Subject: Six-axis arm for our hire fleet

Hello,

We hire out robot cells to car-body suppliers, who change their lines every few months. We need a floor-mounted six-axis industrial robot arm for handling and spot welding, about 300 a year.

It must carry 210 kg with the load's centre 300 mm beyond the tool flange, and reach 2,650 mm to the wrist centre. It should return to a point within ±0.2 mm and swing at least 300° about its base. Moving empty, the three large axes should reach 100°/s and the wrist axes 150°/s. Our tools fit ISO 9409-1-125-6-M10. At the forearm they need eight 24 V signals and two 8 mm air lines.

The arms travel a lot. We lift them with forks of 100 × 40 mm, and our trailers take 1,500 kg and a height of 2.6 m with the arm upright.

Hirers are not gentle. Sooner or later someone drives an axis into its end at full speed and full load. No link or drive may be lost to that, and the arm should be working again within a shift, on cheap parts.

The cells run three shifts in weld dust and some splashed water, so we ask for IP54. Power is 400 V three-phase, from a cabinet that stands apart and isn't part of this order.

We are aiming at €32,000 for each arm without its cabinet.

We understand that you have machining, sheet-metal, welding and paint shops of your own, and regular suppliers of castings, forgings, mouldings, gear cutting, heat treatment, drives and electrical parts.

Regards,
Fleet purchasing

The designer's answer:

**What 210 kg asks of each joint**

The load weighs 2,060 N. The flange lies 225 mm from the wrist centre, so the load's centre lies 525 mm out: 2,060 × 0.525 = 1,080 N m, or about 1,110 with the wrist's own weight. J4 and J5 must both hold that.

At J3 the forearm and load ask about 4,780 N m. At J2, with everything stretched level, the load alone asks 2,060 × 2.88 = 5.9 kN m, and the links bring it to about 11.5.

**Splitting the reach**

J2 stands 300 forward of J1 and 750 up. The upper arm is 1,150; the forearm is 1,185 forward and 230 up, or 1,207 straight. Stretched level they make 300 + 1,150 + 1,207 = 2,657 mm, of which J2's limit of 85° from upright leaves 2,653.

A 1,500 upper arm with a shorter forearm would stand 2.63 m high with its harness, over the trailer's limit. A longer forearm loses at J3: each extra 100 mm costs 206 N m for the load alone, and J3 has only 220 to spare.

**Holding the arm up**

A 9.4 kW motor and a 185:1 reducer give J2 7,000 N m, not 11,500. A counterweight 0.8 m behind J2 would need 7,200 / (9.81 × 0.8) = 920 kg, which breaks the mass limit. A larger drive would be one more special size to buy. A gas spring can lose its charge while out on hire.

I use three nested coil springs in one barrel, pulling on a crank on the arm. At full lean they give 30 kN × 0.245 m, of which I count on 7.2 kN m. The drive's worst case is then 4.8 + 6.7 × sin 30° − 1.8 = about 6.3 kN m, with the arm 30° forward, where the springs pull less.

**Where the other drives sit**

A parallelogram would bring J3's drive down to the turntable. It would save 85 kg at the elbow, or 85 × 9.81 × 1.15 = 960 N m at J2. J2 can hold that, and a bent rod would take the arm off hire, so J3's drive sits on the elbow.

For the wrist, concentric shafts through J4 would fill the hole that the cables need. Instead, two motors lie across a forked forearm and drive J5 and J6 by toothed belts. J6 passes through a mitre pair on the J5 axis, so J5's motion turns it and the controller must correct that.

| Axis | Rated torque, N m | Top speed, °/s |
|---|---|---|
| J1 | 4,900 | 125 |
| J2 | 7,000 | 113 |
| J3 | 5,000 | 125 |
| J4 | 1,220 | 180 |
| J5 | 1,225 | 175 |
| J6 | 630 | 260 |

J5's motor gives 8 × 1.375 × 144.61 × 0.82 = 1,304 N m, so its Ø221 reducer sets the rating. J4's main bearing is tilted with about 3,860 N m, of 5,700 allowed.

J1 and J4 are hollow, each driven by a spur pair ahead of its reducer. There the 0.1 mm of tooth play is divided by the reducer's ratio. At J1 it becomes 0.1 / 126 / 37.34 × 2,880 = 0.06 mm at the flange.

**Blows at full speed**

Rubber alone can't stop this arm. At 113°/s it holds about ½ × 3,040 × 1.97² = 5.9 kJ about J2. Steel that folds or bends takes the blow, and is then renewed.

- **J2 front:** a Ø44 tube with a 3.5 wall takes 131 kN × 51 mm = 6.7 kJ, but the blow is about 5.9 + 4.3 kN m × 0.21 = 6.8 with the weight's work included.
- **J3, both ways:** 116 kN × 29 mm = 3.4 kJ, against about 3.2 with the weight's work included.
- **J2 rear:** the balancer's barrel leaves little room, so the tube is short and stout: 240 kN × 18 mm = 4.3 kJ. The rest must go into J3's slipping brake. That isn't shown: the slip must be worked out, and room made for a longer tube if it takes too little.
- **J1:** a pin under the turntable meets a tapered S355 tongue on the base. At 140 kN, 34 mm below its seat, the pin bears 4.8 of the 7.7 kN m that would bend it.

Each tube stands on one M8 screw and is caught between cast dogs and lugs, so the stopping torque passes between castings. These forces are hand estimates, and one tube from each bar is crushed to prove them. J2's front tube is short by these sums, and J3's have only about 5% in hand.

**Castings for 300 a year**

Die-casting tools don't pay at this number, and welded links would need much fitting and stress relief. The links are sand cast, with draft, 4 mm of stock on most machined faces and openings for the cores.

Base, turntable, upper arm, elbow and wrist body are ductile iron, hollow to save mass; the upper arm's walls are mostly about 12. The forearm is aluminium A356 with walls of about 11. J3's spare 220 N m equals some 28 kg at 0.8 m, and the same forearm in iron would weigh about 2.7 times as much.

The spur gears are 42CrMo4, hobbed to size when quenched and tempered, then nitrided. Case hardening would distort them and add tooth grinding, which the price doesn't favour. Pins and shafts are turned; brackets and the thinner plates are laser-cut.

**Forks on the turntable**

A welded S235 pocket on each side has windows of 109 × 73 for the forks. Half of 1,320 kg is 6.5 kN; at 99 mm from the casting that makes 640 N m. Over the 40 mm from the screws to the pad's edge this is 16 kN, shared by four M16.

**Cables that twist**

Cables rise through an 80 mm tube in J1, with slack in the base. A sleeve carries those for J3 to J6 outside the upper arm, where wear can be seen without opening a casting. It limits J3 to 185°: further back, the elbow's clamp would pinch it.

The wrist's cables and both air lines pass J4 through a 50 mm tube. They lie in a coil, free over 1.12 m, so ±360° twists them about 320° a metre. Slit rubber grommets grip them at both hollow joints.

**Bought parts, assembly and service**

Motors, reducers, bearings, belts, seals and connectors are bought. Three motor types cover six axes.

The arm is built from the base up. The spring pack is closed in a press, the wrist is built on a bench, and the harness is drawn in while its way is open. Grease plugs and drains allow changes on site. A gauge pin through each joint resets its zero after a repair.

**Check against the brief**

- **210 kg at 300 mm:** to be tested. By estimated weights the ratings above hold it, but with only 4% in hand at J3, so forearm and wrist must be weighed, and lightened if need be. The J4 and J6 reducers are rated well above common units of Ø238 and Ø160. Their supplier must confirm them, or larger ones must go in.
- **Reach:** met, 2,653 mm with J2 at its front limit.
- **±0.2 mm:** to be tested.
- **Swing:** met, 340°.
- **Empty speeds:** met by the gearing, at 113°/s or more and 175°/s or more. A full load will be slower.
- **Tool flange:** met, six M10 on Ø125, with an Ø80 H7 recess and a Ø10 H7 pin hole.
- **Signals and air:** met, ten signals and two lines.
- **Forks:** met for size. Balance on the forks is to be tested.
- **Mass:** met, about 1,320 kg by my sum of the links, of the 1,500 allowed.
- **Height upright:** met, 2.28 m.
- **Full-speed blow:** missed. J4 to J6 have only the controller's limits and no end stops, so an overrun of J4 can damage its cables. At J1, J2 or J3, a full blow may tilt J4's bearing beyond the 11.4 kN m allowed, at J2 or J3 with 15 or more, so it must be inspected and perhaps replaced. The stop lugs may also yield slightly at their fillets. Before release, J4 needs a larger reducer whose main bearing allows the tilt of every such blow, with elbow and forearm to match and its added weight within J3's spare 220 N m. J4 and J5 need end stops with a renewable piece, J4's with a dragged dog, as it turns through 720°, and the lugs need thicker roots. J2's front tube and J3's tubes need longer folds. None of these changes is in the model yet: it still has the smaller J4 reducer with its elbow and forearm, the thinner lug roots, the shorter tubes, and no end stops at J4 or J5. J6's bearing comes near its own limit in such a blow and must be checked. J6 can do without a stop, as it has none of the arm's cables to wind up.
- **Back within a shift:** missed, as a damaged J4 bearing would take longer. With the stronger bearing and the added stops, it is to be tested.
- **Three shifts and IP54:** to be tested. Joints have lip seals and O-rings, and the covers over belts and electrics have gaskets. The life of reducers, belts and springs must be worked out from the cells' duty.
- **400 V:** met, the motors need 380 V at most at the axes' top speeds.
- **€32,000:** not costed, which must be done before release. Shared motors, the spring balancer, sand castings and unground gears serve it; J4's larger reducer and the added stops will cost more.

design.py (build123d, millimetres) builds the pieces and their assembly, and ends with product, the parts list, where each made piece names the folder of its shop programs. Its other words: bodies: what moves as one, the first standing still; joins: how the copies of a body hold; joints: a tree, each at 0 in the pose drawn; loops: pins that close a linkage; couples: gears, screws, belts and cables; springs: their two ends; cables: drawn only; order: each copy with the way it comes from, and how far; show: about six seconds of the product at work; stands: false if it is held, hung or bolted down; mounted: what a wall, door or bench holds; yearly: how many are made in a year; spec: the ratings, loads, sizes and flows of such a product; drives: what moves each axis; tools: tool points with their payload. Part 1 of 5:

FILE: design.py
"""Six-axis handling robot, 210 kg at 2650 mm. Each link is drawn about its own joint, with the upper arm upright and the forearm level."""
import math
from bisect import bisect
from collections import namedtuple
from functools import cache
from itertools import accumulate

from build123d import *


# ---------------------------------------------------------------- axes
J2_X, J2_Z = 300, 750
UPPER_ARM = 1150
ELBOW_RISE = 230
FOREARM = 1185
WRIST = 225
LEAN = 19
J2_LIMITS, J3_LIMITS = (-60, 85), (-30, 155)  # from upright, and from stretched

# ---------------------------------------------------------------- shop sizes
STOCK = 4  # on cast faces that are machined
PLAY = 0.04  # comes off the shaft of a slip fit
WIDE_PLAY = 0.16  # likewise where a large seat centres no gear
LEAD = 0.8  # lead-in chamfer
SPOT_FACE = 1.5  # under a head or collar on a cast face
PITCH = {3: 0.5, 4: 0.7, 5: 0.8, 6: 1, 8: 1.25, 10: 1.5, 12: 1.75, 16: 2, 20: 2.5}
TAP_DRILL = {3: 2.5, 4: 3.3, 5: 4.2, 6: 5, 8: 6.8, 10: 8.5, 12: 10.2, 16: 14, 20: 17.5}
CLEAR = {3: 3.4, 4: 4.5, 5: 5.5, 6: 6.6, 8: 9, 10: 11, 12: 13.5, 16: 17.5, 20: 22}
HEAD = {3: (5.5, 2.5), 4: (7, 3), 5: (8.5, 4), 6: (10, 5), 8: (13, 6), 10: (16, 8), 12: (18, 10), 16: (24, 14), 20: (30, 17)}  # ISO 4762: diameter, key
GASKET_SHEET, GASKET = 1.5, 1.25  # as cut, and as squeezed


def spaced(count, first=0, skip=()):
    return tuple(first + k * 360 / count for k in range(count) if k not in skip)


def polar(r, angle, x=0, y=0):
    return x + r * math.cos(math.radians(angle)), y + r * math.sin(math.radians(angle))


def circle_of(d, angles):
    return [polar(d / 2, a) for a in angles]


def corners(x, y, cx=0, cy=0):
    return [(cx + x, cy + y), (cx - x, cy + y), (cx - x, cy - y), (cx + x, cy - y)]


# ---------------------------------------------------------------- reducers and motors
# A reducer's z runs from the back of its case flange to its output. Each screw circle: diameter, thread, angles.
# rated is its torque and tilt the moment that its main bearing allows, in N m; in an emergency stop the bearing takes twice that.
Screws = namedtuple("Screws", "d m angles")
Reducer = namedtuple("Reducer", "d spigot rear flange front carrier bore case out dowel ratio rated tilt kg")
J1_GROUPS = tuple(a + k for a in (40, 140, 220, 270, 320) for k in (-10, 0, 10))  # where a driver reaches the deck between its walls
J1_REDUCER = Reducer(460, 400, 25, 75, 16, 386, 150, Screws(430, 12, spaced(24, 7.5)), Screws(340, 16, J1_GROUPS), 12, 37.34, 4900, 20000, 118)
J2_REDUCER = Reducer(410, 340, 25, 75, 23, 326, 52, Screws(378, 16, spaced(20, 9)), Screws(296, 16, spaced(30, 0, (0, 1, 14, 15, 16, 17, 29))), 12, 185, 7000, 15000, 102)
J3_REDUCER = Reducer(324, 268, 22, 54, 22, 250, 52, Screws(296, 12, spaced(16, 11.25)), Screws(216, 10, spaced(36, 0, (0, 9, 18, 27))), 10, 185, 5000, 11000, 55)
J4_REDUCER = Reducer(238, 194, 15, 60, 11, 182, 96, Screws(216, 10, spaced(16, 11.25)), Screws(140, 10, spaced(12, 15)), 8, 52, 1400, 5700, 23)
J5_REDUCER = Reducer(221, 186, 30, 28, 15, 160, 32, Screws(204, 8, spaced(24, 7.5)), Screws(130, 10, spaced(18, 0, (0,))), 8, 145.61, 1225, 3430, 13.9)  # frame size RV-125N; its case turns, with the wrist
J6_REDUCER = Reducer(160, 130, 18, 28, 18, 116, 31, Screws(146, 6, spaced(16, 11.25)), Screws(100, 8, spaced(12, 15)), 6, 81, 630, 1600, 7)
SEAT = 5  # a carrier stands this deep in the link that it turns
SEAL_GAP = 2  # between that link and the reducer's case
CORD, TUBE_CORD = 3, 2  # O-rings, each squeezed by a fifth
J1_FACE_RING, J5_FACE_RING = 290, 106  # bores of the O-rings on the faces of these carriers
DOWEL = {6: 16, 8: 20, 10: 26, 12: 30}
KEY_DEPTH = {5: 3, 6: 3.5, 10: 5, 28: 10}  # in the shaft, DIN 6885
GREASE_PLUG = (10, 1, 8)  # thread, pitch, length
# Old grease leaves a reducer's case at the end away from its filler, and low down: z and angle of each drain
DRAINS = {J1_REDUCER: (10, 90), J2_REDUCER: (64, 270), J3_REDUCER: (45, 270), J4_REDUCER: (50, 292.5), J6_REDUCER: (20, 0)}

Motor = namedtuple("Motor", "side plate length pilot screws shaft reach key tip rated kg")
MAIN_MOTOR = Motor(180, 20, 405, 114.3, Screws(200, 12, spaced(4, 45)), 35, 100, (10, 8, 70), 12, 45, 39)
ELBOW_MOTOR = MAIN_MOTOR._replace(length=335, rated=31.8, kg=30)
WRIST_MOTOR = Motor(100, 10, 215, 95, Screws(115, 8, spaced(4, 45)), 19, 55, (6, 6, 22), 6, 8, 8.5)
MOTOR_PILOT = 5
PILOT_CORD, PILOT_GROOVE = 1.5, 2.1  # the O-ring round the J4 motor's pilot, and the depth of its recess in the housing
MOTOR_BACK = 110  # from a coaxial motor's face to its reducer's flange
HUB_GAP = 8  # from a motor's face to its shaft's shoulder
WASHER = {6: (CLEAR[6], 25, 4), 8: (8.4, 16, 1.6), 10: (10.5, 20, 2), 12: (CLEAR[12], 50, 8)}  # by thread: bore, diameter, thickness

MODULE, BACKLASH = 2, 0.05  # each gear is thinned so much: 0.1 in a mesh
J1_TEETH, J4_TEETH = (30, 126), (20, 72)
J1_CENTRES, J4_CENTRES = MODULE * sum(J1_TEETH) / 2, MODULE * sum(J4_TEETH) / 2
Gear = namedtuple("Gear", "teeth width web bore recess screws")
J1_GEAR = Gear(J1_TEETH[1], 28, 14, 110, 216, Screws(130, 8, spaced(6)))
J4_GEAR = Gear(J4_TEETH[1], 20, 10, 70, 116, Screws(83, 5, spaced(6)))
Tube = namedtuple("Tube", "d bore length flange plate tail screws seal")  # seal: outer diameter and width of its DIN 3760 lip seal
J1_TUBE = Tube(90, 80, 14, 116, 6, 195, Screws(104, 5, spaced(4, 45)), (110, 12))
J4_TUBE = Tube(58, 50, 200, 80, 22, 0, Screws(69.5, 4, spaced(4, 45)), (72, 8))
# x, y and diameter in the J1 tube: power and encoder of J1, the same of J2, the two bundles for J3 to J6, two air lines
J1_LANES = ((-28, 3, 17), (-16, 26, 8), (4, 28, 17), (-14, 14, 8), (22, -2, 26), (2, -26, 18), (-8, 0, 8), (-16, -16, 8))
# y, z and diameter in the J4 tube: power and encoder of J5, the same of J6, user signals, two air lines
J4_LANES = (*((*polar(12, a), d) for a, d in ((30, 10), (90, 7), (210, 10), (270, 7), (150, 9))), (0, 0, 8), (*polar(12, 330), 8))
GROMMET_T, GROMMET_SEAT, GROMMET_PRESS = 20, 18, 0.8  # as moulded, and as its ring squeezes it; its rim and each of its holes are so much too tight
J4_GROMMET_D, J4_TUBE_SINK, GROMMET_RING_T = 56, 13, 4.76
GrommetRing = namedtuple("GrommetRing", "d screws gap toward")  # the gap lets each cable in from the side
J1_GROMMET_RING = GrommetRing(120, J1_TUBE.screws._replace(angles=(60, 120, 240, 300)), 28, 90)
J4_GROMMET_RING = GrommetRing(J4_TUBE.flange, Screws(68, 4, spaced(4)), 12, 135)
TUBE_BUSH, TUBE_BUSH_PRESS = (2.5, 14, 6), 0.1  # wall, length in the tube, length of the bell mouth

def output(r):
    return r.flange + r.front + SEAL_GAP + SEAT


# ---------------------------------------------------------------- zero pins
# Each axis is at its zero where a gauge pin passes through a reamed hole in each of its two links: upper arm upright
MAIN_ZERO_PIN, WRIST_ZERO_PIN = 8, 6
J1_ZERO, J2_ZERO, J3_ZERO = (-322, 36), polar(226, 45), (0, -176)
J4_ZERO, J5_ZERO, J6_ZERO = (0, -127), polar(J5_REDUCER.case.d / 2, 240), (-J6_REDUCER.case.d / 2, 0)

# ---------------------------------------------------------------- base
BASE_TOP, BASE_R, BASE_WALL = 237, 266, 13
FOOT_X, FOOT_Y, FOOT_T = (-370, 310), 295, 45
FLOOR_BOLTS = [(x, s * y) for x, y in ((272, 185), (205, 258), (-215, 258), (-325, 258)) for s in (1, -1)]  # M20
FLOOR_PINS = [(262, 250), (-270, -258)]
FLOOR_SEAT, BASE_BOSSES, BASE_BOSS_Z = 40, ((90, 238, 0), (70, -236, -190), (70, -236, 190)), 148  # each boss: diameter, x, y
BOX_X, BOX_Y, BASE_DRAFT = -502, 140, 1.5
PLATE_SIZE, PLATE_T, PLATE_Z, PLATE_WINDOW = (244, 200), 6.35, 118, (196, 150)
PLATE_SCREWS = [(x, y) for x in (-110, 0, 110) for y in (-88, 0, 88) if x or y]
PLATE_X, LAND_EDGE = BOX_X - 3, 4  # the machined lands of plate and hatch are so much larger than their gaskets
Connector = namedtuple("Connector", "x width flange cut screws gland")  # heavy housings of two sizes: neither plug fits the other's socket
POWER_PLUG = Connector(46, 82, (102, 124), (71, 82), corners(32.5, 55), 40)  # size 32B
ENCODER_PLUG = Connector(-70, 43, (44, 114), (36, 82), corners(16, 51.5), 32)  # size 16B
PLUG_SCREWS = [(c.x + x, y) for c in (POWER_PLUG, ENCODER_PLUG) for x, y in c.screws]
HATCH_Y, HATCH_Z, HATCH_SIZE, HATCH_WINDOW, HATCH_T, HATCH_SCREWS = 270, 125, (136, 122), (100, 86), 4.76, corners(59, 52)  # for the cells
HATCH_STOCK = 8  # at the foot of its drafted boss
BOARD_SIZE, BOARD_HOLES, STANDOFF = (74, 92), corners(32, 41), 12
BOARD_PLUG, BOARD_CELLS, CELL_PEGS = (12, -36), ((-26, 26), (-26, 6)), ((2.75, 6), (49.23, -6))  # AA holders
BASE_AIR = ((-26, 20), (-26, -20))
PLATE_LEADS = (*((x, y) for y in (28, 6, -22) for x in (POWER_PLUG.x, ENCODER_PLUG.x)), *BASE_AIR)  # where each lane of the J1 tube starts
RELIEF_SIZE, RELIEF_POSTS, RELIEF_GAP, RELIEF_T, RELIEF_RUBBER_T = (172, 146), corners(66, 66), 60, 3.04, 4
SERVICE_LOOP = (98, 80, 95)  # x, radius and height of the cables' slack in the base, which lets the connector plate come right out
PLATE_EARTH, BASE_EARTH, BASE_ROOF = (0, -66), (-350, -100), BASE_TOP - 38
LUG_T, TOOTH_WASHER = 1, (6.4, 11, 0.7)
AIR_THREAD, AIR_HOLE, AIR_NUT, AIR_TAIL = (16, 1), 16.5, 2.5, 22  # bulkhead union for 8 mm tube
# In an overrun the block's tongue is the piece that gives: it bends along its taper, takes the loaded arm's 7.7 kJ in 70 mm at 140 kN at most, and is then renewed.
# The pin then bears 4.8 of the 7.7 kN m that would bend it, and each of the block's dowels 130 kN.
STOP_R, STOP_PIN = 264, (40, 115)  # radius from J1; diameter, length
STOP_PIN_Z, STOP_SEAT, STOP_CORE = 340, 70, 72
BLOCK_X, BLOCK_Z, BLOCK_H = (-446, -252), BASE_TOP + 5, 76
BLOCK_BAR, BLOCK_SLANT = (48, 248), 3.5  # the cross bar at its rear: length, width
BLOCK_TONGUE, BLOCK_NOSE, BLOCK_FILLET = 42, (30, 22), 10  # width at the root; length and width of the nose that the pin meets
BLOCK_BAR_X = BLOCK_X[0] + BLOCK_BAR[0] / 2
BLOCK_SCREWS, BLOCK_DOWELS, BLOCK_DOWEL = [(BLOCK_BAR_X, y) for y in (-72, -42, 42, 72)], [(BLOCK_BAR_X, y) for y in (-102, 102)], (25, 50)
Buffer = namedtuple("Buffer", "d height m stud")
BUFFER, BUFFER_Z = Buffer(20, 6, 6, 10), 63
POINTER_X, POINTER_Z, POINTER, POINTER_SCREWS = -338, 374, (16, 66, 2.28), ((0, -7), (0, 7))  # the zero pointer of J1: width, length, thickness

# ---------------------------------------------------------------- turntable
J1_OUT = BASE_TOP + output(J1_REDUCER)
DECK_Z, DECK_R, DECK_T, SKIRT_Z = 426, 275, 18, 340
J1_GEAR_Z, J1_TUBE_Z, J1_MOTOR_Z = 368, 404, 468
J1_GROMMET_TOP = J1_TUBE_Z + J1_TUBE.length + GROMMET_SEAT
J2_Y, J2_WALL = -28, 42
J2_MOTOR_Y = J2_Y + MOTOR_BACK
FORK_X, FORK_Y, FORK_Z = 193, 290, 384
FORK_PAD, FORK_LOOP, FORK_RAIL = (126, 80, 19.05), (160, 124, 50.8), 25.4  # takes a fork of 100 x 40
FORK_SCREWS = (-44, 44)
TRUNNION = (-377, 762)
BALANCER_Y, BALANCER_HALF = -190, 178
EAR_GAP, EAR_T, EAR_BOSS, EAR_BORE = 2, 32, 66, 70
EAR_POCKET, EAR_POCKETS = 14, (((-284, 640, 20), (-130, 640, 20), (-130, 776, 20), (-284, 776, 20)), ((-284, 630, 20), (-210, 560, 20), (-124, 560, 20), (-136, 640, 60), (-194, 772, 20), (-284, 794, 20)))  # in the inner face of each ear
RIB_T, LEG_RIBS, LEG_RIB = 20, (-184, -96, -8), ((-380, 545), (-255, 415), (-189, 415), (-380, 606))  # inside the near ear's leg, clear of the barrel's swing: each rib's x; their y and z
DECK_RIBS, DECK_RIB_R, DECK_RIB_Z = (205, 240, 270), (150, 264), 346  # under that leg, from the hub to the skirt: angles, ends and lower edge
TRUNNION_D, TRUNNION_L, TRUNNION_CAP = 50, 25, (138, 16)
TRUNNION_FLOAT = 1  # between each shoulder and the barrel, since the springs draw the ears together
TRUNNION_SCREWS = Screws(116, 8, spaced(8))
TRUNNION_JACKS, TRUNNION_PULLER = Screws(84, 8, (90, 270)), Screws(116, 6, (157.5, 337.5))  # two set screws start it out of its seat; two open holes take a puller
SLEEVE_START, SLEEVE_BEND, SLEEVE_DIP = (116, 52, 492), (250, 52, 490), -25  # the harness leaves the hollow J1 axis through the column, and dips inside it
# z, x from and to, and far side of the hollow column behind the shoulder wall
COLUMN_ROWS, COLUMN_WALL = ((DECK_Z - 12, 175, 288, 134), (520, 175, 336, 116), (620, 175, 410, 76), (690, 179, 424, 46)), 20
COLUMN_ROOF = (600, 175, 395, 84)  # its hollow ends here, against the bell that holds J2's grease
BRACKET_Y, BRACKET_AT, BRACKET_SCREWS = -424, (-76, 620), corners(31, 35)
STAY_Z, STAY_SCREWS = (FORK_Z + FORK_LOOP[1] / 2, 626), ((FORK_X, 584), (FORK_X, 612))  # the bracket's leg, on the front fork loop

# ---------------------------------------------------------------- balancer
CRANK, CRANK_R, CRANK_SLOT = (-245, -35), 80, 56
CRANK_FACE, CRANK_CAP, CRANK_PIN = -272, (112, 10), (50, 40)
CRANK_SCREWS = Screws(88, 8, spaced(6))
BARREL_R, BARREL_X, BARREL_WALL, BARREL_MOUTH = 155, (-224, 310), 10, 268
LID_D, LID_HOLE, LID_T, LID_SCREWS = 302, 130, 19.05, Screws(286, 8, spaced(16, 11.25))
ROD_D, ROD_L, ROD_FLATS = 50, 505, (46, 30, 36)  # the flats: across, length, middle
PISTON_D, PISTON_T, SPRING_STEP = 264, 18, 4
PISTON_DISH, PISTON_RIM, PISTON_BACK, PISTON_HUB = 20, 6, 120, (76, 12)  # the springs sit so far behind the rod's end, and are not solid when J2's front crush tube is spent
EYE_R, EYE_NECK, EYE_T, EYE_BEARING = 54, 95, 36, (40, 80, 28)
EYE_PRESS = 0.04  # 80 P7
SPACER_COLLAR, SPACER_PRESS, EYE_FLOAT = (58, 3), 0.07, 0.3
LIFTING_EYE = (76, 175)
LIFTING_EYE_Y, LIFTING_EYE_T = 60, 20  # it stands beyond the arm, which passes it at the rear stop
GUIDE_D, GUIDE_L, GUIDE_PILOT, GUIDE_FLANGE, GUIDE_SCREWS = 66, 170, (76, 22), (124, 8), Screws(112, 6, spaced(6))
BUSH_D, BUSH_L, BUSH_Z, WIPER = 55, 40, (-GUIDE_L, -50), (60, 7)
EYE_STUD = (20, 60)
GREASE_NIPPLE_D = 6  # thread, major diameter
GREASE_NIPPLE_DEEP = 5.5  # length of the thread
GREASE_NIPPLE_AF = 7  # hexagon, across flats
GREASE_NIPPLE_BODY = 3  # height of the hexagon
GREASE_NIPPLE_ANGLE = 0  # the head's lean from the thread's axis
GREASE_NIPPLE_Z = 3  # height at which the head's axis leaves the thread's
GREASE_NIPPLE_OUT = 0  # along the head's axis to its foot
GREASE_NIPPLE_HEAD = 6.5  # diameter of the head's bead, which the coupler grips
Spring = namedtuple("Spring", "d wire coils free")
SPRINGS = (Spring(264, 24, 6.25, 640), Spring(208, 19, 8.25, 650), Spring(162, 15, 10.5, 630))  # 78 N/mm together, 12 to 30 kN, 740 MPa at the end of J2

# ---------------------------------------------------------------- upper arm
ARM_SEAT = J2_Y - output(J2_REDUCER)
ARM_INNER, ARM_PARTING, ARM_OUTER = -140, -165, (-300, -232)  # the outer face slopes from shoulder to elbow
ARM_WALL, SHOULDER_R, HEAD_R = 12, 214, 157
SHOULDER_RECESS, SHOULDER_FLOOR, SHOULDER_SEAT = 176, -185, -171
HEAD_RECESS, HEAD_SEAT = 136, -200
ARM_DISHES = ((0, 252, 36), (UPPER_ARM, 176, 66))  # z, diameter and depth of the hollows behind the carriers
ARM_ROOM = ((-112, 180, 16), (-30, 200, 120), (100, 176, 120), (194, 84, 16), (194, 290, 2000), (134, 1060, 16), (60, 1007, 60), (-60, 1007, 60), (-130, 1060, 16), (-98, 685, 3000), (-88, 270, 250))
CORE_HOLE, CORE_HOLES, CORE_RIM, ARM_COVER_AT = 60, (-180, 0, 180), (112, 9), (24, 620)  # the core's three prints; their rims stand inward
ARM_COVER_SCREWS = [(x, y) for x in (-42, 42) for y in CORE_HOLES]
ARM_CLAMPS = ((46, 348, -286), (17, 927, -252))  # x, z and the pad's y
CLAMP_SCREWS, CLAMP_RISE, HARNESS = ((-39, 0), (39, 0)), 42, 56
CLAMP_BORE = HARNESS - 2  # it squeezes the sleeve
BRACKET_T, BRACKET_BENDS, BRACKET_JOG, BRACKET_CLAMP = 7.94, (14, 104), 30, (266, 582, -32)  # thickness; x of its bends; their angle; the clamp's x, z and turn

# ---------------------------------------------------------------- end stops of J2 and J3, behind the upper arm
# Half a degree past either limit a crush tube, tipped with a buffer, is caught between a dog on the arm and a lug on the next link. Three stand on the dogs, and one on the elbow's neck.
# A released brake or a slow overrun leaves the tube whole. In a blow at full speed and load it is the piece that gives: it folds up, and is then renewed with its cap and buffer.
# J2's front tube takes 6.7 kJ in 51 mm at 131 kN, and each of J3's 3.4 kJ in 29 mm at 116 kN.
# J2's rear tube is short and stout, so that the arm stops before it reaches the balancer: it takes 4.3 kJ in 18 mm at 240 kN.
CrushTube = namedtuple("CrushTube", "d fold")  # outer diameter, and the length that is free to fold
REAR_CRUSH, FRONT_CRUSH, J3_CRUSH = CrushTube(47, 27), CrushTube(44, 74), CrushTube(43.5, 42)
CRUSH_BORE, CRUSH_FLOOR, FOLD_R = 37, 3, 32  # the folds need room out to this radius
CRUSH_CAP, CRUSH_SPIGOT, CRUSH_PRESS, CRUSH_SCREW, CRUSH_THREAD = 4, 3, 0.06, 8, 15
Dog = namedtuple("Dog", "z r angle half slant y tubes")  # the joint's z on the arm; radius and middle angle; half width and slant of the flanks; y of the tubes; the tube of each side
J2_DOG, J3_DOG = Dog(0, 250, 92, 31, 21, -62, {1: REAR_CRUSH, -1: FRONT_CRUSH}), Dog(UPPER_ARM, 202, 240, 24, 18, -81, {1: J3_CRUSH, -1: J3_CRUSH})
ARM_BUFFER, OVERTRAVEL = Buffer(40, 5, 10, 7), 0.5
DOG_ENDS, DOG_CORNER, DOG_ROOT, DOG_DRAFT, DOG_FLARE = (-25, 36), 6, ARM_INNER - 10, 2, 25
DOG_BACKING, DOG_RIB, STOP_FACE, LUG_FILLET = 40, (16, 100), 54, 10
# Each lug's plan: x runs outward along its face, y into it.
REAR_LUG = ((-44, -22, 3), (24, -22, 6), (30, 4, 20), (26, 60, 60), (0, 104, 20), (-84, 90, 3))
FRONT_LUG = ((-40, -16, 3), (18, -16, 6), (26, 4, 20), (22, 36, 30), (2, 57, 30), (-36, 70, 10), (-62, 62, 3))
J3_LUG = ((-46, -60, 3), (-14, -60, 10), (27, -10, 6), (23, 4, 6), (-2, 27, 20), (-57, 100, 4), (-82, 84, 6))

# ---------------------------------------------------------------- elbow
J3_Y = ARM_SEAT + output(J3_REDUCER)
J3_MOTOR_Y = J3_Y + MOTOR_BACK
ELBOW_R, CASE_R, CASE_X = 184, 123, (90, 185)
CASE_BOSS = (146, 52, 7)  # on top of the gear case: x, diameter, height
J4_SLANT = -10
J4_MOTOR = polar(J4_CENTRES, J4_SLANT, 0, ELBOW_RISE)  # y, z
J4_GEAR_X = 144
# x, middle height, half height, width on the near side and on the far side, fullness
NECK_ROWS = ((-36, 168, 60, 108, -16, 4.5), (-2, 166, 62, 111, -10, 4), (40, 168, 84, 113, -4, 3.2), (84, 172, 116, 114, 4, 2.8), (132, 180, 152, 112, 14, 2.5))
ELBOW_PAD, ELBOW_PAD_SCREWS, ELBOW_CLAMP = (-16, -86, ELBOW_RISE), ((34, -12), (34, 12)), (50, 55)  # the clamp's height and slant
SLEEVE_END = (-56, 36, 344)
ELBOW_LOOP = ((8, 10, 260), (-8, 34, 276), (-8, 108, 286), (-30, 126, 316), (-52, 104, 342))  # from the J4 grommet back to that end
RING_X, RING_T, RING_SPIGOT = CASE_X[1] + output(J4_REDUCER) - SEAT, 16, (174, 6)
RING_SCREWS = Screws(218, 10, spaced(16, 11.25))

# ---------------------------------------------------------------- forearm, about the wrist centre
ROOT_X, ROOT_T = RING_X + RING_T - FOREARM, 18
# x, half height, width on the near side and on the far side, fullness
FOREARM_ROWS = ((ROOT_X, 92, 93, 93, 2), (-800, 93, 96, 94, 2.05), (-660, 97, 108, 100, 2.4), (-520, 104, 128, 111, 3), (-400, 106, 142, 117, 3.6), (-280, 103, 146, 118, 4), (-120, 92, 146, 118, 4))
FOREARM_WALL = 11
CHEEK, WEB = 92, 122  # y of a cheek's inner face and of its machined web
J5_SEAT_Y = 78  # the J5 reducer's case lies here on the wrist body
J5_OUT = J5_SEAT_Y + output(J5_REDUCER)
NEAR_CHEEK, NEAR_WEB, NEAR_STEP = J5_OUT + SEAL_GAP, 159, (236, 332)  # under its cover, the near cheek steps out round that reducer: the step's inner and outer diameter
NEAR_GAP = 136  # the step is open over this length above and below, so that the cheek's rim ends blunt
Cover = namedtuple("Cover", "x r rim height skirt slope sunk lug screws")
J5_COVER = Cover(-290, 108, 185, 39, 16, 45, 39, 19, (*corners(93, 98, -145), (-388, 0), (101, 0)))
J6_COVER = Cover(-330, 76, WEB, 79, 12, 14, 13, 25, ((-66, 66), (-66, -66), (-377, 47), (-377, -47)))
OVAL_WALL, COVER_WALL = 8, 4.5
PANEL_Y, PANEL, PANEL_T = -138, ((-718, 46), (-512, 60)), 4.76
PANEL_SCREWS = [(-752, 0), (-462, 0)] + [(x, s * z) for x, z in ((-716, 37), (-616, 44), (-516, 51)) for s in (1, -1)]
PANEL_SOCKET, PANEL_AIR = -567, (-522, -487)
BELT_PITCH, BELT_W, BELT_Y, PULLEY_TEETH = 5, 25, 167, (32, 44)  # HTD 5M
J5_BELT, J6_BELT = 165, 120  # teeth
J5_RISE = 24  # the J5 belt and motor stand so much further out, over the reducer's cap and its bearing
CAP_D, CAP_HUB, CAP_PILOT, CAP_SCREWS, CAP_SINK = 188, 154, 100, Screws(171, 8, spaced(20, 9)), 4  # its flange, its seat in the cheek and its pilot in the carrier
CAP_T, CAP_ROOM, CAP_SEAL, CAP_PLUGS = 40, (90, 22.5), (25, 52, 7), ((0, 40), (0, -40))
CAP_BOSS, CAP_BEARING, CAP_BEARING_Z, PULLEY_RING = (66, 47), (20, 47, 14), 30.5, (20, 28, 2)  # a 6204 beside the J5 pulley, and a DIN 988 ring between them
PILOT_BEARING, PILOT_SEAT = (15, 32, 9), 9.5  # a 6002 in the wrist body, on that shaft's other end
PLUG_WINDOW, J5_WINDOW_AT, J6_WINDOW_AT = (66, 84), (-329, 8), (-197, -12)  # a hand reaches each wrist motor's plugs through the cheek behind it
BLOCK_CLAMP, BLOCK_CLAMP_BORE, BLOCK_CLAMP_SCREWS, FOREARM_CLAMP = (71, 30, 29), 40, ((-26, 0), (26, 0)), (-490, 74)  # DIN 3015 size 5: one half; x and y of its pad
BLOCK_CLAMP_GAP, CLAMP_INSERT_D = 1, 42  # the halves stay apart, so that their screws squeeze the rubber insert onto the cables
COIL_R, COIL_X, COIL_ANGLES = 54, (-752, -588), range(-690, -59, 45)  # the wrist's cables lie in a loose coil behind that clamp
COIL_START, COIL_LEAD_IN, COIL_LEAD_OUT = -905, ((-814, 34, -38), (-773, 52, -14)), (-558, 50, -20)
Slide = namedtuple("Slide", "plan screws block")
J5_SLIDE = Slide(((-57, -44), (-20, -82), (58, -82), (58, 82), (-20, 82), (-57, 44)), corners(22, 70, 14), 72)
J6_SLIDE = Slide(corners(84, 59), corners(68, 42), 98)
SLIDE_T, SLIDE_TRAVEL = 9.53, 3
TENSION_BLOCK, TENSION_SCREWS = (14, 44, 14), ((0, -14), (0, 14))
SUPPORT = (70, 100, 16)  # 61914 C3 opposite the J5 reducer
LIGHT_PRESS, BEARING_FLOAT = 0.012, 0.5  # a k5 journal or an m6 dowel; an outer ring floats this much
SUPPORT_Y, RETAINER_D, RETAINER_SCREWS = 103, 122, Screws(112, 4, spaced(6))

# ---------------------------------------------------------------- wrist
BODY_Y, BODY_R, WAIST_R, NOSE_R, NOSE_X = 89, 76, 62, 83, 150
DRUM_R, DRUM_FLOOR = J5_REDUCER.d / 2 + 1, J5_SEAT_Y - J5_REDUCER.rear - 2  # the drum that holds the J5 reducer, behind the near cheek
HUB_SPIGOT, HUB_Y, HUB_FLANGE, HUB_SCREWS = 62, (48, 113, 142), (98, 7), Screws(87, 6, spaced(8))
BEARING, BEARING_PRESS = (25, 52, 15), 0.015  # 6205 on 25 m5
HUB_SEAL_Y = 78
MITRE_TEETH, MITRE_BACK, MITRE_BORE, MITRE_KEY = 22, 48, 16, (5, 5, 16)
MITRE_PLUG_Y, GREASE_WAYS, GREASE_WAY_D = -10, ((12, 33), (12, -33)), 8  # grease enters at the blind end of the mitres' room, and passes the bearing by two holes
NOSE_PLUG_X, NOSE_BOSS = 126, (28, 3)
FLANGE_D, TOOL_SCREWS, TOOL_RECESS, TOOL_PIN = 160, Screws(125, 10, spaced(6, 30)), (80, 8), 10  # ISO 9409-1-125-6-M10: 160 h8, 80 H7, 10 H7


def belt_centres(teeth):
    r1, r2 = (n * BELT_PITCH / (2 * math.pi) for n in PULLEY_TEETH)
    rest = teeth * BELT_PITCH - math.pi * (r1 + r2)
    return (rest + math.sqrt(rest**2 - 8 * (r2 - r1) ** 2)) / 4


J5_MOTOR_X, J6_MOTOR_X = -belt_centres(J5_BELT), -belt_centres(J6_BELT)


# ================================================================ planes, sketches and features
def top(z, x=0, y=0):
    return Plane((x, y, z), (1, 0, 0), (0, 0, 1))


def under(z, x=0, y=0):
    return Plane((x, y, z), (1, 0, 0), (0, 0, -1))


def near(y, x=0, z=0):
    return Plane((x, y, z), (1, 0, 0), (0, -1, 0))


def far(y, x=0, z=0):
    return Plane((x, y, z), (1, 0, 0), (0, 1, 0))


def front(x, y=0, z=0):
    return Plane((x, y, z), (0, 1, 0), (1, 0, 0))


def rear(x, y=0, z=0):
    return Plane((x, y, z), (0, 1, 0), (-1, 0, 0))


def contour(*knots, inset=0):
    """The face that a band encloses which runs anticlockwise round circles (x, y, r); r < 0 lies outside it, r = 0 is a corner."""
    knots = [(x, y, r - inset) for x, y, r in knots]
    pairs = list(zip(knots, knots[1:] + knots[:1]))
    normals = [math.degrees(math.atan2(b[1] - a[1], b[0] - a[0]) - math.acos((a[2] - b[2]) / math.dist(a[:2], b[:2]))) for a, b in pairs]
    edges = []
    for ((x, y, r), (x1, y1, r1)), come, go in zip(pairs, normals[-1:] + normals, normals):
        if r:
            turn = (go - come) % 360 if r > 0 else -((come - go) % 360)
            edges.append(Edge.make_three_point_arc(*(polar(r, come + turn * k / 2, x, y) for k in range(3))))
        edges.append(Edge.make_line(polar(r, go, x, y), polar(r1, go, x1, y1)))
    return Face(Wire(edges))


def outline(*points):
    """A polygon, anticlockwise, whose corners (x, y, r) are rounded."""
    knots = []
    for a, b, c in zip(points[-1:] + points, points, points[1:] + points[:1]):
        p, r = Vector(*b[:2]), b[2] if len(b) > 2 else 0
        u, v = (Vector(*a[:2]) - p).normalized(), (Vector(*c[:2]) - p).normalized()
        centre = p + (u + v).normalized() * r / math.sin(math.radians(u.get_angle(v)) / 2)
        knots.append((centre.X, centre.Y, r if v.cross(u).Z > 0 else -r))
    return contour(*knots)


def oblong(w, h, r=0, x=0, y=0):
    return outline(*((*p, r) for p in corners(w / 2, h / 2, x, y)))


def disc(d, x=0, y=0):
    return Face(Wire.make_circle(d / 2, top(0, x, y)))


def section(*points):
    """Half a section (r, z, chamfer) in the XZ plane, to revolve about Z."""
    spots = []
    for a, b, c in zip(points[-1:] + points, points, points[1:] + points[:1]):
        p = Vector(b[0], 0, b[1])
        spots += [p + (Vector(n[0], 0, n[1]) - p).normalized() * b[2] for n in (a, c)] if len(b) > 2 else [p]
    return Face(Wire.make_polygon(spots))


def pad(plane, sketch, height, draft=0, edge=0):
    """A drafted boss with a rounded top edge, as a solid to add or take away."""
    with BuildPart() as boss:
        extrude(plane * sketch, height, dir=plane.z_dir, taper=draft)
        if edge:
            fillet(boss.faces().sort_by(Axis(plane.origin, plane.z_dir))[-1].edges(), edge)
    return boss.part


def slab(plane, sketch, thickness, edge):
    """A cast wall, rounded on both faces."""
    with BuildPart() as wall:
        extrude(plane * sketch, thickness, dir=plane.z_dir)
        fillet([e for f in wall.faces().filter_by(plane) for e in f.edges()], edge)
    return wall.part


def spun(plane, sketch):
    return plane * Solid.revolve(sketch, 360, Axis.Z)


def hollows(part, chosen=lambda p: True):
    """The inside corners of a part whose middle is chosen."""
    faces = {}
    for f in part.faces():
        for e in f.edges():
            faces.setdefault(e, []).append(f)
    found = []
    for e, pair in faces.items():
        if len(pair) == 2 and chosen(p := e.position_at(0.5)):
            a, b = (f.normal_at(p) for f in pair)
            if a.get_angle(b) > 15 and part.is_inside(p + (a - b).normalized() * 0.3):
                found.append(e)
    return found


# The machined features. Each plane looks toward the tool. They are noted in CUTS, from which the programs are written.
Cut = namedtuple("Cut", "kind plane what depth extra", defaults=(None,))
CUTS = []


def drilled(d, depth):
    return [(d / 2, -depth), (0, -depth - 0.3 * d)]


def pattern(plane, spots, *points, rise=0):
    tool = Solid.revolve(section((0, rise), (points[0][0], rise), *points), 360, Axis.Z)
    add([plane.location * Pos(x, y) * tool for x, y in spots], mode=Mode.SUBTRACT)


def turn(*points):
    CUTS.append(Cut("turn", Plane.XY, points, 0))
    revolve(section(*points), Axis.Z)


def blank(plane, sketch, thickness):
    CUTS.append(Cut("blank", plane, sketch, thickness))
    extrude(plane * sketch, thickness, dir=plane.z_dir)


def face(plane, sketch, stock=STOCK):
    CUTS.append(Cut("face", plane, sketch, stock))
    extrude(plane * sketch, stock + 1, dir=plane.z_dir, mode=Mode.SUBTRACT)


def side_face(plane, sketch, stock):
    """An upright land, which is cut with the side of the tool."""
    CUTS.append(Cut("side_face", plane, sketch, stock))
    extrude(plane * sketch, stock + 1, dir=plane.z_dir, mode=Mode.SUBTRACT)


def back_face(plane, inner, outer):
    """A ring on the side of a flange that looks away from the tool."""
    CUTS.append(Cut("back_face", plane, (inner, outer), STOCK))
    extrude(plane * (disc(outer) - disc(inner)), STOCK + 2, dir=-plane.z_dir, mode=Mode.SUBTRACT)


def pocket(plane, sketch, depth):
    CUTS.append(Cut("pocket", plane, sketch, depth))
    extrude(plane * sketch, depth, dir=-plane.z_dir, mode=Mode.SUBTRACT)


def bore(plane, d, depth, cored=0, lead=LEAD):
    """An H7 seat with its lead-in, in a hole of the cored size."""
    CUTS.append(Cut("bore", plane, d, depth, (cored, lead)))
    pattern(plane, [(0, 0)], *([(d / 2 + lead, 0), (d / 2, -lead)] if lead else []), (d / 2, -depth), (0, -depth))


def line_bore(plane, d, depth, cored):
    """An H7 seat right through a fork's second cheek: it is roughed from outside, and finished through the first cheek."""
    CUTS.append(Cut("rough_bore", plane.offset(-depth).reverse(), d, depth + 1, (cored, LEAD)))
    CUTS.append(Cut("line_bore", plane, d, depth + 0.3))
    pattern(plane, [(0, 0)], (d / 2, LEAD - depth), (d / 2 + LEAD, -depth), (0, -depth))


def end_chamfer(plane, d, size):
    CUTS.append(Cut("chamfer", plane, d, size))
    add(spun(plane, section((d / 2 - size, 0), (d / 2 + 1, -size - 1), (d / 2 + 1, 0))), mode=Mode.SUBTRACT)


def counterbores(plane, spots, d, depth):
    CUTS.append(Cut("counterbore", plane, spots, depth, d))
    pattern(plane, spots, (d / 2, -depth), (0, -depth))


def holes(plane, spots, d, depth, reamed=False):
    CUTS.append(Cut("ream" if reamed else "drill", plane, spots, depth, d))
    pattern(plane, spots, *drilled(d, depth))


def tapped(plane, spots, m, depth, pitch=None):
    core, pitch = (m - pitch, pitch) if pitch else (TAP_DRILL[m], PITCH[m])
    CUTS.append(Cut("tap", plane, spots, depth, (m, pitch, core)))
    pattern(plane, spots, (m / 2, -depth), (core / 2, -depth), *drilled(core, depth + 3 * pitch))


def spots(c):
    return circle_of(c.d, c.angles)


def dowel_spot(c):
    return [(c.d / 2, 0)]


def carrier_seat(plane, r, cored):
    """The pilot and dowel hole by which a link sits on a reducer's carrier; the plane is the seat's rim."""
    bore(plane, r.carrier, SEAT, cored)
    holes(plane.offset(-SEAT), dowel_spot(r.out), r.dowel, DOWEL[r.dowel] / 2 + 3, reamed=True)


def case_seat(plane, r, cored, thread):
    bore(plane, r.spigot, r.rear + 2, cored)
    tapped(plane, spots(r.case), r.case.m, thread)
    holes(plane, dowel_spot(r.case), r.dowel, DOWEL[r.dowel] / 2 + 3, reamed=True)


def motor_seat(plane, m, depth, thread):
    bore(plane, m.pilot, depth, m.pilot - 2 * STOCK)
    tapped(plane, spots(m.screws), m.screws.m, thread)


def slice_at(x, height, near_side, far_side, n):
    """A forearm section: n = 2 is an ellipse, 4 nearly square."""
    turns = [k * math.pi / 400 for k in range(401)]
    middle, width, edges = (far_side - near_side) / 2, (far_side + near_side) / 2, []
    for side in (1, -1):
        fine = [Vector(x, middle + width * math.copysign(abs(math.cos(t)) ** (2 / n), math.cos(t)), side * height * (abs(math.sin(t)) ** (2 / n) if 0 < k < 400 else 0)) for k, t in enumerate(turns)]
        run = [0, *accumulate((b - a).length for a, b in zip(fine, fine[1:]))]
        marks = [(bisect(run, s := run[-1] * k / 12) - 1, s) for k in range(1, 12)]
        points = [fine[0], *(fine[i] + (fine[i + 1] - fine[i]) * ((s - run[i]) / (run[i + 1] - run[i])) for i, s in marks), fine[-1]]
        edges.append(Edge.make_spline(points, [Vector(0, 0, way * side * run[-1] / 12) for way in (1, -1)], parameters=list(range(13)), scale=False))
    return Wire(edges)


def flowing(rows, wall=0):
    return Solid.make_loft([slice_at(x, *(size - wall for size in sizes), n) for x, *sizes, n in rows])


# ================================================================ castings, as they leave the sand
PLATE_PLANE = Plane((PLATE_X, 0, PLATE_Z), (0, -1, 0), (-1, 0, 0))
HATCH_PLANE = Plane((0, HATCH_Y, HATCH_Z), (-1, 0, 0), (0, 1, 0))


def base_plan(inset=0):
    half = [(-200, 240, -30), (-276, 184, 26), (-316, 196, -12), (-362, 158, 26), (-402, BOX_Y + 12, -12), (BOX_X + 26, BOX_Y - 26, 26)]
    return contour((0, 0, BASE_R), *half, *((x, -y, r) for x, y, r in half[::-1]), inset=inset)


@cache
def base_skin():
    with BuildPart() as base:
        add(pad(top(-STOCK), base_plan(), BASE_TOP - 1, BASE_DRAFT, 8))
        add(pad(top(-STOCK), oblong(FOOT_X[1] - FOOT_X[0], 2 * FOOT_Y, 36, sum(FOOT_X) / 2), FOOT_T + STOCK, 2, 5))
        add([pad(top(-STOCK), disc(*boss), BASE_BOSS_Z + STOCK, 2, 8) for boss in BASE_BOSSES[:1]])
        fillet(hollows(base.part, lambda p: abs(p.Z - FOOT_T) < 0.1 and p.X > -300), 8)
        add([pad(top(-STOCK), disc(*boss), BASE_BOSS_Z + STOCK, 2, 8) for boss in BASE_BOSSES[1:]])
        add(pad(top(-STOCK), oblong(HATCH_SIZE[0] + 28, 54, 9, 0, HATCH_Y + HATCH_STOCK - 27), BASE_ROOF + STOCK, BASE_DRAFT, 3))
        add(pad(top(-STOCK), oblong(30, PLATE_SIZE[0] + 2 * LAND_EDGE + 2, 4, PLATE_X - STOCK + 15), PLATE_Z + PLATE_SIZE[1] / 2 + LAND_EDGE + STOCK, 0, 1.5))
        add(pad(top(BASE_TOP - 10), disc(J1_REDUCER.d + 10), 10 + STOCK, 5))
        add(pad(top(BASE_TOP - 10), oblong(BLOCK_BAR[0] + 16, BLOCK_BAR[1] + 12, 8, BLOCK_BAR_X), BLOCK_Z - BASE_TOP + 10 + STOCK, 5))
    return base.part


@cache
def base_room():
    with BuildPart() as room:
        add(pad(top(-STOCK), base_plan(BASE_WALL), BASE_ROOF + STOCK, BASE_DRAFT, 3))
        add(pad(top(0), disc(J1_REDUCER.spigot - 2 * STOCK), BASE_TOP + STOCK))
        add(pad(PLATE_PLANE.offset(-24), oblong(*PLATE_WINDOW, 12), 24 + STOCK))
        add(pad(HATCH_PLANE.offset(-32), oblong(*HATCH_WINDOW, 12), 32 + HATCH_STOCK))
    return room.part

@cache
def base_casting():
    return base_skin() - base_room()


def dog_place(dog):
    return Pos(0, dog.z) * Rot(0, 0, dog.angle) * Pos(dog.r, 0)


def dog_plan(dog, margin=0):
    slant, (inner, outer) = math.radians(dog.slant), DOG_ENDS
    knots = [(x, side * (dog.half + x * math.tan(slant) - DOG_CORNER / math.cos(slant)), DOG_CORNER) for x, side in ((outer, 1), (inner, 1), (inner, -1), (outer, -1))]
    return dog_place(dog) * contour(*knots, inset=-margin)


def dog_flank(dog, side):
    """Where a crush tube sits, about the joint: z looks out of the flank, x outward. Through its stroke the lug moves nearly along that z."""
    drafted = math.tan(math.radians(DOG_DRAFT))
    return Rot(0, -dog.angle, 0) * Pos(dog.r, dog.y, side * dog.half) * Rot(0, -side * dog.slant, 0) * Plane((0, 0, side * (DOG_ROOT - dog.y) * drafted), (1, 0, 0), (0, drafted, side)).location


def crush_length(tube):
    return CRUSH_FLOOR + tube.fold + CRUSH_SPIGOT


def lug_face(dog, side, lean):
    """The other link's face at that tube's far end. The arm leans so far forward against that link at its limit."""
    return Rot(0, lean - side * OVERTRAVEL, 0) * dog_flank(dog, side) * Pos(0, 0, crush_length(dog.tubes[side]) + CRUSH_CAP + ARM_BUFFER.height)


def stop_lug(dog, side, lean, plan, height):
    """Its face runs out in a fillet into a toe, which lies clear of the tube's folds."""
    tube_way = pad(top(-80), oblong(140, 4 * FOLD_R, 12, 0, -side * FOLD_R), 80, 0, LUG_FILLET)
    return lug_face(dog, side, lean) * (slab(near(height - STOP_FACE / 2 if side > 0 else STOP_FACE / 2), plan, height, 2) - tube_way)


EAR_Y = BALANCER_Y - BALANCER_HALF - EAR_GAP, BALANCER_Y + BALANCER_HALF + EAR_GAP  # the ears' inner faces


def ear_boss(plane):
    return pad(plane, disc(168), EAR_BOSS + STOCK, 7, 3)


@cache
def near_ear():
    inner = EAR_Y[0] - 3
    with BuildPart() as ear:
        add(slab(near(inner), outline((-250, 538, 16), (8, 538, 16), (8, 712, 30), (-64, 784, 40), (-110, 788, 40), (-147, 809, 40), (-250, 808, 40), (-284, 831, 40), (-424, 836, 50), (-424, 712, 40)), EAR_T, 11))
        add(pad(near(inner - EAR_T + 4), outline((-142, 548, 10), (-4, 548, 10), (-4, 700, 24), (-46, 742, 24), (-176, 694, 24)), 14, 25, 4))
        add(pad(near(inner - EAR_T + 2), outline((-320, 736, 12), (-244, 684, 40), (-204, 600, 12), (-150, 600, 12), (-150, 736, 12), (-214, 738, 60), (-320, 792, 12)), 6, 40))  # swell from the trunnion's boss to the bracket's pad
        add(pad(near(inner), outline(*EAR_POCKETS[0]), EAR_POCKET, 20), mode=Mode.SUBTRACT)
        add(pad(near(inner - EAR_T), oblong(122, 128, 16, *BRACKET_AT), inner - EAR_T - BRACKET_Y + STOCK, 4))
        add(ear_boss(near(EAR_Y[0], *TRUNNION)))
        stations = ((DECK_Z - 10, -196, 78, -272, -222), (476, -204, 44, -318, -276), (505, -249, 12, -352, -314), (552, -255, 7, inner - EAR_T + 3, inner - 1))
        loft([top(z) * oblong(x1 - x0, y1 - y0, 10, (x0 + x1) / 2, (y0 + y1) / 2) for z, x0, x1, y0, y1 in stations], ruled=True)
        add([pad(front(x - RIB_T / 2), outline(*LEG_RIB), RIB_T) for x in LEG_RIBS])
    return ear.part


@cache
def far_ear():
    with BuildPart() as ear:
        add(slab(near(EAR_Y[1] + 3 + EAR_T), outline((-240, 409, 12), (-84, 409, 12), (-104, 640, 80), (-170, 790, 60), (-284, 828, 60), (-424, 836, 50), (-424, 712, 40), (-250, 540, 80)), EAR_T, 11))
        add(pad(top(DECK_Z - 1), oblong(176, EAR_T + 24, 22, -163, EAR_Y[1] + 3 + EAR_T / 2), 22, 32))
        add(ear_boss(far(EAR_Y[1], *TRUNNION)))
        add(pad(far(EAR_Y[1] + 3), Rot(180, 0, 0) * outline(*EAR_POCKETS[1]), EAR_POCKET, 20), mode=Mode.SUBTRACT)
        add(slab(front(-198), outline((12, 412), (158, 412), (150, 440, 20), (12, 690)), 22, 8))
    return ear.part


SLEEVE_EXIT = Plane(SLEEVE_BEND, (0, 1, 0), (math.cos(math.radians(SLEEVE_DIP)), 0, math.sin(math.radians(SLEEVE_DIP))))
SLEEVE_TIE = Plane((360, -70, 402), z_dir=(-0.06, -1, -0.16))


def column(rows, y0, wall, r):
    return Solid.make_loft([(top(z) * outline((x0 + wall, y0, 4), (x1 - wall, y0, 4), (x1 - wall, y1 - wall, r), (x0 + wall, y1 - wall, r))).outer_wire() for z, x0, x1, y1 in rows], ruled=True)


@cache
def shoulder_wall():
    with BuildPart() as wall:
        add(slab(near(J2_Y + J2_WALL), outline((112, 409, 10), (324, 409, 10), (326, 472, 40), (434, 508, 12), (460, 596, 30), (440, 909, 10), (43, 909, 10), (45, 855, 10), (-24, 824, 12), (-24, 672, 20), (72, 672, 20), (112, 580, 40)), J2_WALL - 4, 8))
        add(pad(near(J2_Y + J2_WALL), outline((-6, 690, 12), (70, 690, 12), (110, 891, 12), (62, 891, 12), (63, 844, 12), (-6, 812, 12)), 24, 10), mode=Mode.SUBTRACT)
        add(pad(top(DECK_Z - 1), oblong(200, J2_WALL + 22, 22, 202, J2_Y + 2 + J2_WALL / 2), 24, 32))
        add(slab(near(J2_Y + J2_WALL + 1), disc(500, J2_X, J2_Z) - disc(96, 498, 560), J2_WALL - 2, 13))
        add(slab(near(J2_Y + J2_WALL + 2), disc(110, 500, 660), J2_WALL, 12))  # lobe on the rim
        for side, lean, plan in zip((1, -1), J2_LIMITS, (REAR_LUG, FRONT_LUG)):
            add(Pos(J2_X, 0, J2_Z) * (stop_lug(J2_DOG, side, lean, outline(*plan), 78) - pad(near(0), disc(J2_REDUCER.d + 14), 100)))
        add(pad(near(J2_Y + 6, J2_X, J2_Z), disc(J2_REDUCER.d + 8), 6 + STOCK))
        add(column(COLUMN_ROWS, J2_Y + 8, 0, 26))
        add(column(((DECK_Z + 14, *COLUMN_ROWS[0][1:]), COLUMN_ROWS[1], COLUMN_ROOF), J2_Y + J2_WALL - 12, COLUMN_WALL, 12), mode=Mode.SUBTRACT)
        bell = outline((0, -12), (210, -12), (210, 0), (160, 16, 90), (123, 48, 30), (122, MOTOR_BACK - J2_WALL + 2 + STOCK), (0, MOTOR_BACK - J2_WALL + 2 + STOCK))
        add(spun(far(J2_Y + J2_WALL - 2, J2_X, J2_Z), Plane.XZ * bell))  # it runs on through the column, and shuts the grease off from the harness
        add([pad(plane, disc(HARNESS + 8), 110) for plane in (front(*SLEEVE_START), SLEEVE_EXIT)], mode=Mode.SUBTRACT)
    return wall.part


@cache
def turntable_casting():
    with BuildPart() as table:
        add(pad(top(SKIRT_Z), contour((0, 0, DECK_R), (262, 0, 64)), DECK_Z - SKIRT_Z, 2, 16))
        split(bisect_by=Plane((294, 0, SKIRT_Z), z_dir=(-0.6, 0, 0.8)))
        for x in (-FORK_X, FORK_X):
            add(pad(top(SKIRT_Z), oblong(FORK_PAD[0] + 4, 2 * (FORK_Y + STOCK), 8, x), DECK_Z - SKIRT_Z - 1, 0, 6))
        add(pad(top(SKIRT_Z), disc(2 * DECK_R - 34), DECK_Z - DECK_T - SKIRT_Z, 3, 12), mode=Mode.SUBTRACT)
        for x, y in corners(FORK_X + 4, 197):
            add(pad(top(SKIRT_Z), oblong(94, 114, 14, x, y), DECK_Z - DECK_T - SKIRT_Z, 3, 8), mode=Mode.SUBTRACT)
        add(spun(top(0), section((0, J1_OUT - STOCK), (J1_REDUCER.carrier / 2 - STOCK, J1_OUT - STOCK), (J1_REDUCER.carrier / 2 - STOCK + 1, J1_OUT - SEAT - STOCK), (206, J1_OUT - SEAT - STOCK), (206, 362), (186, 378), (160, 386), (156, DECK_Z - 4), (0, DECK_Z - 4))))
        add(pad(top(350), disc(110, 0, J1_CENTRES + 6), DECK_Z - 360))
        add(pad(under(DECK_Z - 10), disc(58, STOP_R), DECK_Z - 10 - STOP_PIN_Z + STOCK))
        add(pad(top(SKIRT_Z + 2), contour((STOP_R, 0, 30), (STOP_R - 20, 56, 20), (196, 56, 8), (196, -56, 8), (STOP_R - 20, -56, 20)), DECK_Z - SKIRT_Z - 10))  # round the stop pin's seat
        add(pad(top(360), oblong(70, 150, 10, 176), DECK_Z - 368))  # under the column
        add([pad(top(360, x, y), disc(40), DECK_Z - 370) for x, y in spots(J1_REDUCER.out)])
        rib = pad(under(DECK_Z - 14, sum(DECK_RIB_R) / 2), oblong(DECK_RIB_R[1] - DECK_RIB_R[0], RIB_T), DECK_Z - 14 - DECK_RIB_Z, 1)
        add([Rot(0, 0, a) * rib for a in DECK_RIBS])
        add(pad(top(DECK_Z - 6), oblong(186, 186, 18, 0, J1_CENTRES), J1_MOTOR_Z - DECK_Z + 6 + STOCK, 1))
        add(pad(top(DECK_Z - 6), contour((0, 0, J1_TUBE.flange / 2 + 4), (0, 50, 44)), J1_GROMMET_TOP - DECK_Z + 6, 5, 2))
        add(pad(near(J1_ZERO[1] + 14), outline((POINTER_X, 359), (-262, 359), (-262, 388), (POINTER_X, 390)), J1_ZERO[1] + 30, 0, 3))  # lug for the zero pin and the pointer
        add([near_ear(), far_ear(), shoulder_wall()])
        add(pad(top(300), disc(270), DECK_Z - DECK_T - 302, 1, 6), mode=Mode.SUBTRACT)  # room for the centre gear
        add(pad(top(360), oblong(76, 80, 14, 160), DECK_Z - DECK_T - 364, 0, 8), mode=Mode.SUBTRACT)  # cored out under the wall
        add(pad(top(STOP_PIN_Z - STOCK, STOP_R), disc(STOP_PIN[0] - 2 * STOCK), STOP_CORE + STOCK), mode=Mode.SUBTRACT)
        add(pad(under(DECK_Z - 10), disc(J1_TUBE.flange + 8), DECK_Z - 10 - J1_TUBE_Z + STOCK, 5))
        add(pad(top(J1_OUT + 6), disc(84, 0, J1_CENTRES), DECK_Z - J1_OUT - 6), mode=Mode.SUBTRACT)  # room for the pinion
        add(pad(top(DECK_Z - 8), disc(MAIN_MOTOR.pilot - 2 * STOCK, 0, J1_CENTRES), 70), mode=Mode.SUBTRACT)
        add(pad(top(380), disc(J1_TUBE.d - 2 * STOCK), 70), mode=Mode.SUBTRACT)
        add(spun(far(J2_Y, J2_X, J2_Z), reducer_room(J2_REDUCER)), mode=Mode.SUBTRACT)
        add(pad(far(-500, *TRUNNION), disc(EAR_BORE - 2 * STOCK), 620), mode=Mode.SUBTRACT)
    return table.part


def reducer_room(r, bell=113):
    """The cored room between a reducer and its coaxial motor; bell is its radius where the grease holes come in."""
    mouth, neck = r.spigot / 2 - STOCK, MAIN_MOTOR.pilot / 2 - STOCK
    return section((0, -10), (mouth, -10), (mouth, r.rear + 8), (max(mouth - 20, bell + 2), r.rear + 16), (bell, 70), (84, MOTOR_BACK - 34), (neck, MOTOR_BACK - 16), (neck, MOTOR_BACK + 10), (0, MOTOR_BACK + 10))


@cache
def barrel_skin():
    x0, x1 = BARREL_X
    with BuildPart() as barrel:
        half = outline((0, x0 - STOCK), (70, x0 - 1, 300), (BARREL_R, x0 + 14, 24), (BARREL_R, x1, 3), (BARREL_R - 3, x1 + STOCK), (0, x1 + STOCK))
        add(spun(front(0), Plane.XZ * half))
        for plane in (near(-120), far(120)):
            add(pad(plane, disc(104), BALANCER_HALF - 120 + STOCK, 8))
        add(pad(near(LIFTING_EYE_Y + LIFTING_EYE_T), contour((2, 130, 0), (132, 130, 0), (*LIFTING_EYE, 24)), LIFTING_EYE_T))
    return barrel.part


@cache
def barrel_room():
    x0, x1 = BARREL_X
    r, mouth = BARREL_R - BARREL_WALL, BARREL_MOUTH / 2 - STOCK
    return spun(front(0), Plane.XZ * outline((0, x0 + 12), (70, x0 + 12, 280), (r, x0 + 24, 14), (r, x1 - 50, 20), (mouth, x1 - 30, 6), (mouth, x1 + STOCK), (0, x1 + STOCK)))


@cache
def barrel_casting():
    return barrel_skin() - barrel_room()


ARM_SLOPE = math.degrees(math.atan((ARM_OUTER[1] - ARM_OUTER[0]) / UPPER_ARM))
ARM_FACE = Plane((0, ARM_OUTER[0], 0), (1, 0, 0), (0, -math.cos(math.radians(ARM_SLOPE)), math.sin(math.radians(ARM_SLOPE))))
ARM_ZEROS = far(ARM_INNER, *J2_ZERO), far(ARM_INNER, J3_ZERO[0], UPPER_ARM + J3_ZERO[1])


def arm_plan(inset=0):
    return contour((0, 0, SHOULDER_R), (-1800, 200, 2008), (648, 1040, -498), (0, UPPER_ARM, HEAD_R), (-3108, 520, -3000), (-342, 290, -240), (*CRANK, CRANK_R), (-218, -168, -52), inset=inset)


def stop_dog(dog):
    """Its root flares out below the tube's folds, as far as the arm's edge."""
    root, foot = far(DOG_ROOT), dog.y - FOLD_R - DOG_ROOT
    with BuildPart() as post:
        add(pad(root, Rot(180, 0, 0) * dog_plan(dog), dog.y + STOP_FACE / 2 + STOCK - DOG_ROOT, DOG_DRAFT))
        add(pad(root, Rot(180, 0, 0) * dog_plan(dog, foot * math.tan(math.radians(DOG_FLARE))), foot + 6, DOG_FLARE))
        add(pad(root, Rot(180, 0, 0) * arm_plan(2), 130, DOG_DRAFT), mode=Mode.INTERSECT)
    return post.part


@cache
def arm_skin():
    with BuildPart() as arm:
        extrude(near(ARM_PARTING) * arm_plan(), 150, dir=(0, -1, 0), taper=2)
        split(bisect_by=ARM_FACE, keep=Keep.BOTTOM)
        fillet(max(arm.faces().filter_by(ARM_FACE), key=lambda f: f.area).edges(), 22)
        split(bisect_by=near(ARM_OUTER[0] - 9), keep=Keep.BOTTOM)  # flat to lie on in the fixture
        add(pad(far(ARM_PARTING), Rot(180, 0, 0) * arm_plan(), ARM_INNER - ARM_PARTING, 2, 14))
        for x, z, d in ((0, 0, J2_REDUCER.spigot + 24), (0, UPPER_ARM, J3_REDUCER.spigot + 12)):
            add(pad(far(ARM_INNER - 4, x, z), disc(d), ARM_SEAT + SEAT + STOCK - ARM_INNER + 4, 8))
        for dog in (J2_DOG, J3_DOG):
            add(stop_dog(dog))
        for x, z, y in ARM_CLAMPS:
            add(pad(near(y + 22, x, z), oblong(104, 48, 12), 22 + STOCK, 8))
        add(pad(far(CRANK_FACE - STOCK - 40, *CRANK), disc(190), 40, 8), mode=Mode.SUBTRACT)
        add(shoulder_recess(), mode=Mode.SUBTRACT)
        dish = section((0, 20), (40, 19), (72, 14), (92, STOCK), (123, STOCK), (HEAD_RECESS + 8, 50), (0, 50))
        add(spun(near(HEAD_SEAT, 0, UPPER_ARM), dish), mode=Mode.SUBTRACT)
    return arm.part


@cache
def shoulder_recess():
    """Two pockets, between which the bar and its boss stand."""
    with BuildPart() as recess:
        add(pad(near(ARM_OUTER[0] - 20).reverse(), disc(2 * SHOULDER_RECESS + 8), SHOULDER_FLOOR - ARM_OUTER[0] + 20, 3, 5))
        add(pad(near(SHOULDER_FLOOR + 1), outline((-200, -62), (-132, -62, 6), (-128, -36, 6), (200, -22), (200, 24), (-138, 14, 6), (-200, 70)), 150, 2), mode=Mode.SUBTRACT)
        add(pad(near(SHOULDER_FLOOR + 1), disc(132), 150, 2), mode=Mode.SUBTRACT)
    return recess.part


@cache
def arm_room():
    """It follows the outside at one wall, and leaves a rim round each core hole, a boss for each zero pin, and behind each dog a block, which a rib ties to the outer wall."""
    inside = ARM_INNER - ARM_WALL
    with BuildPart() as room:
        extrude(near(inside) * outline(*ARM_ROOM), 150, dir=(0, -1, 0), taper=2)
        split(bisect_by=ARM_FACE.offset(-ARM_WALL), keep=Keep.BOTTOM)
        fillet([e for f in room.faces().sort_by(SortBy.AREA)[-2:] for e in f.edges()], 9)
        for z in CORE_HOLES:
            add(pad(near(inside + 1, *ARM_COVER_AT), disc(CORE_RIM[0], 0, z), CORE_RIM[1] + 1, 30), mode=Mode.SUBTRACT)
            add(pad(near(ARM_INNER, *ARM_COVER_AT), disc(CORE_HOLE, 0, z), ARM_WALL + CORE_RIM[1] + 2))
        for plane in ARM_ZEROS:
            add(pad(plane.reverse(), disc(40), 24, 10), mode=Mode.SUBTRACT)
        for dog in (J2_DOG, J3_DOG):
            add(pad(near(DOG_ROOT), dog_plan(dog, 14), DOG_BACKING, 12, 6), mode=Mode.SUBTRACT)
            add(pad(near(DOG_ROOT), dog_place(dog) * oblong(*DOG_RIB, 6), 150), mode=Mode.SUBTRACT)
    return room.part


@cache
def crank_slot():
    return pad(near(BALANCER_Y + CRANK_SLOT / 2), contour((*CRANK, EYE_R + 8), (-230, 150, 0), (-400, 150, 0), (-400, -170, 0), (-146, -170, 0)), CRANK_SLOT)
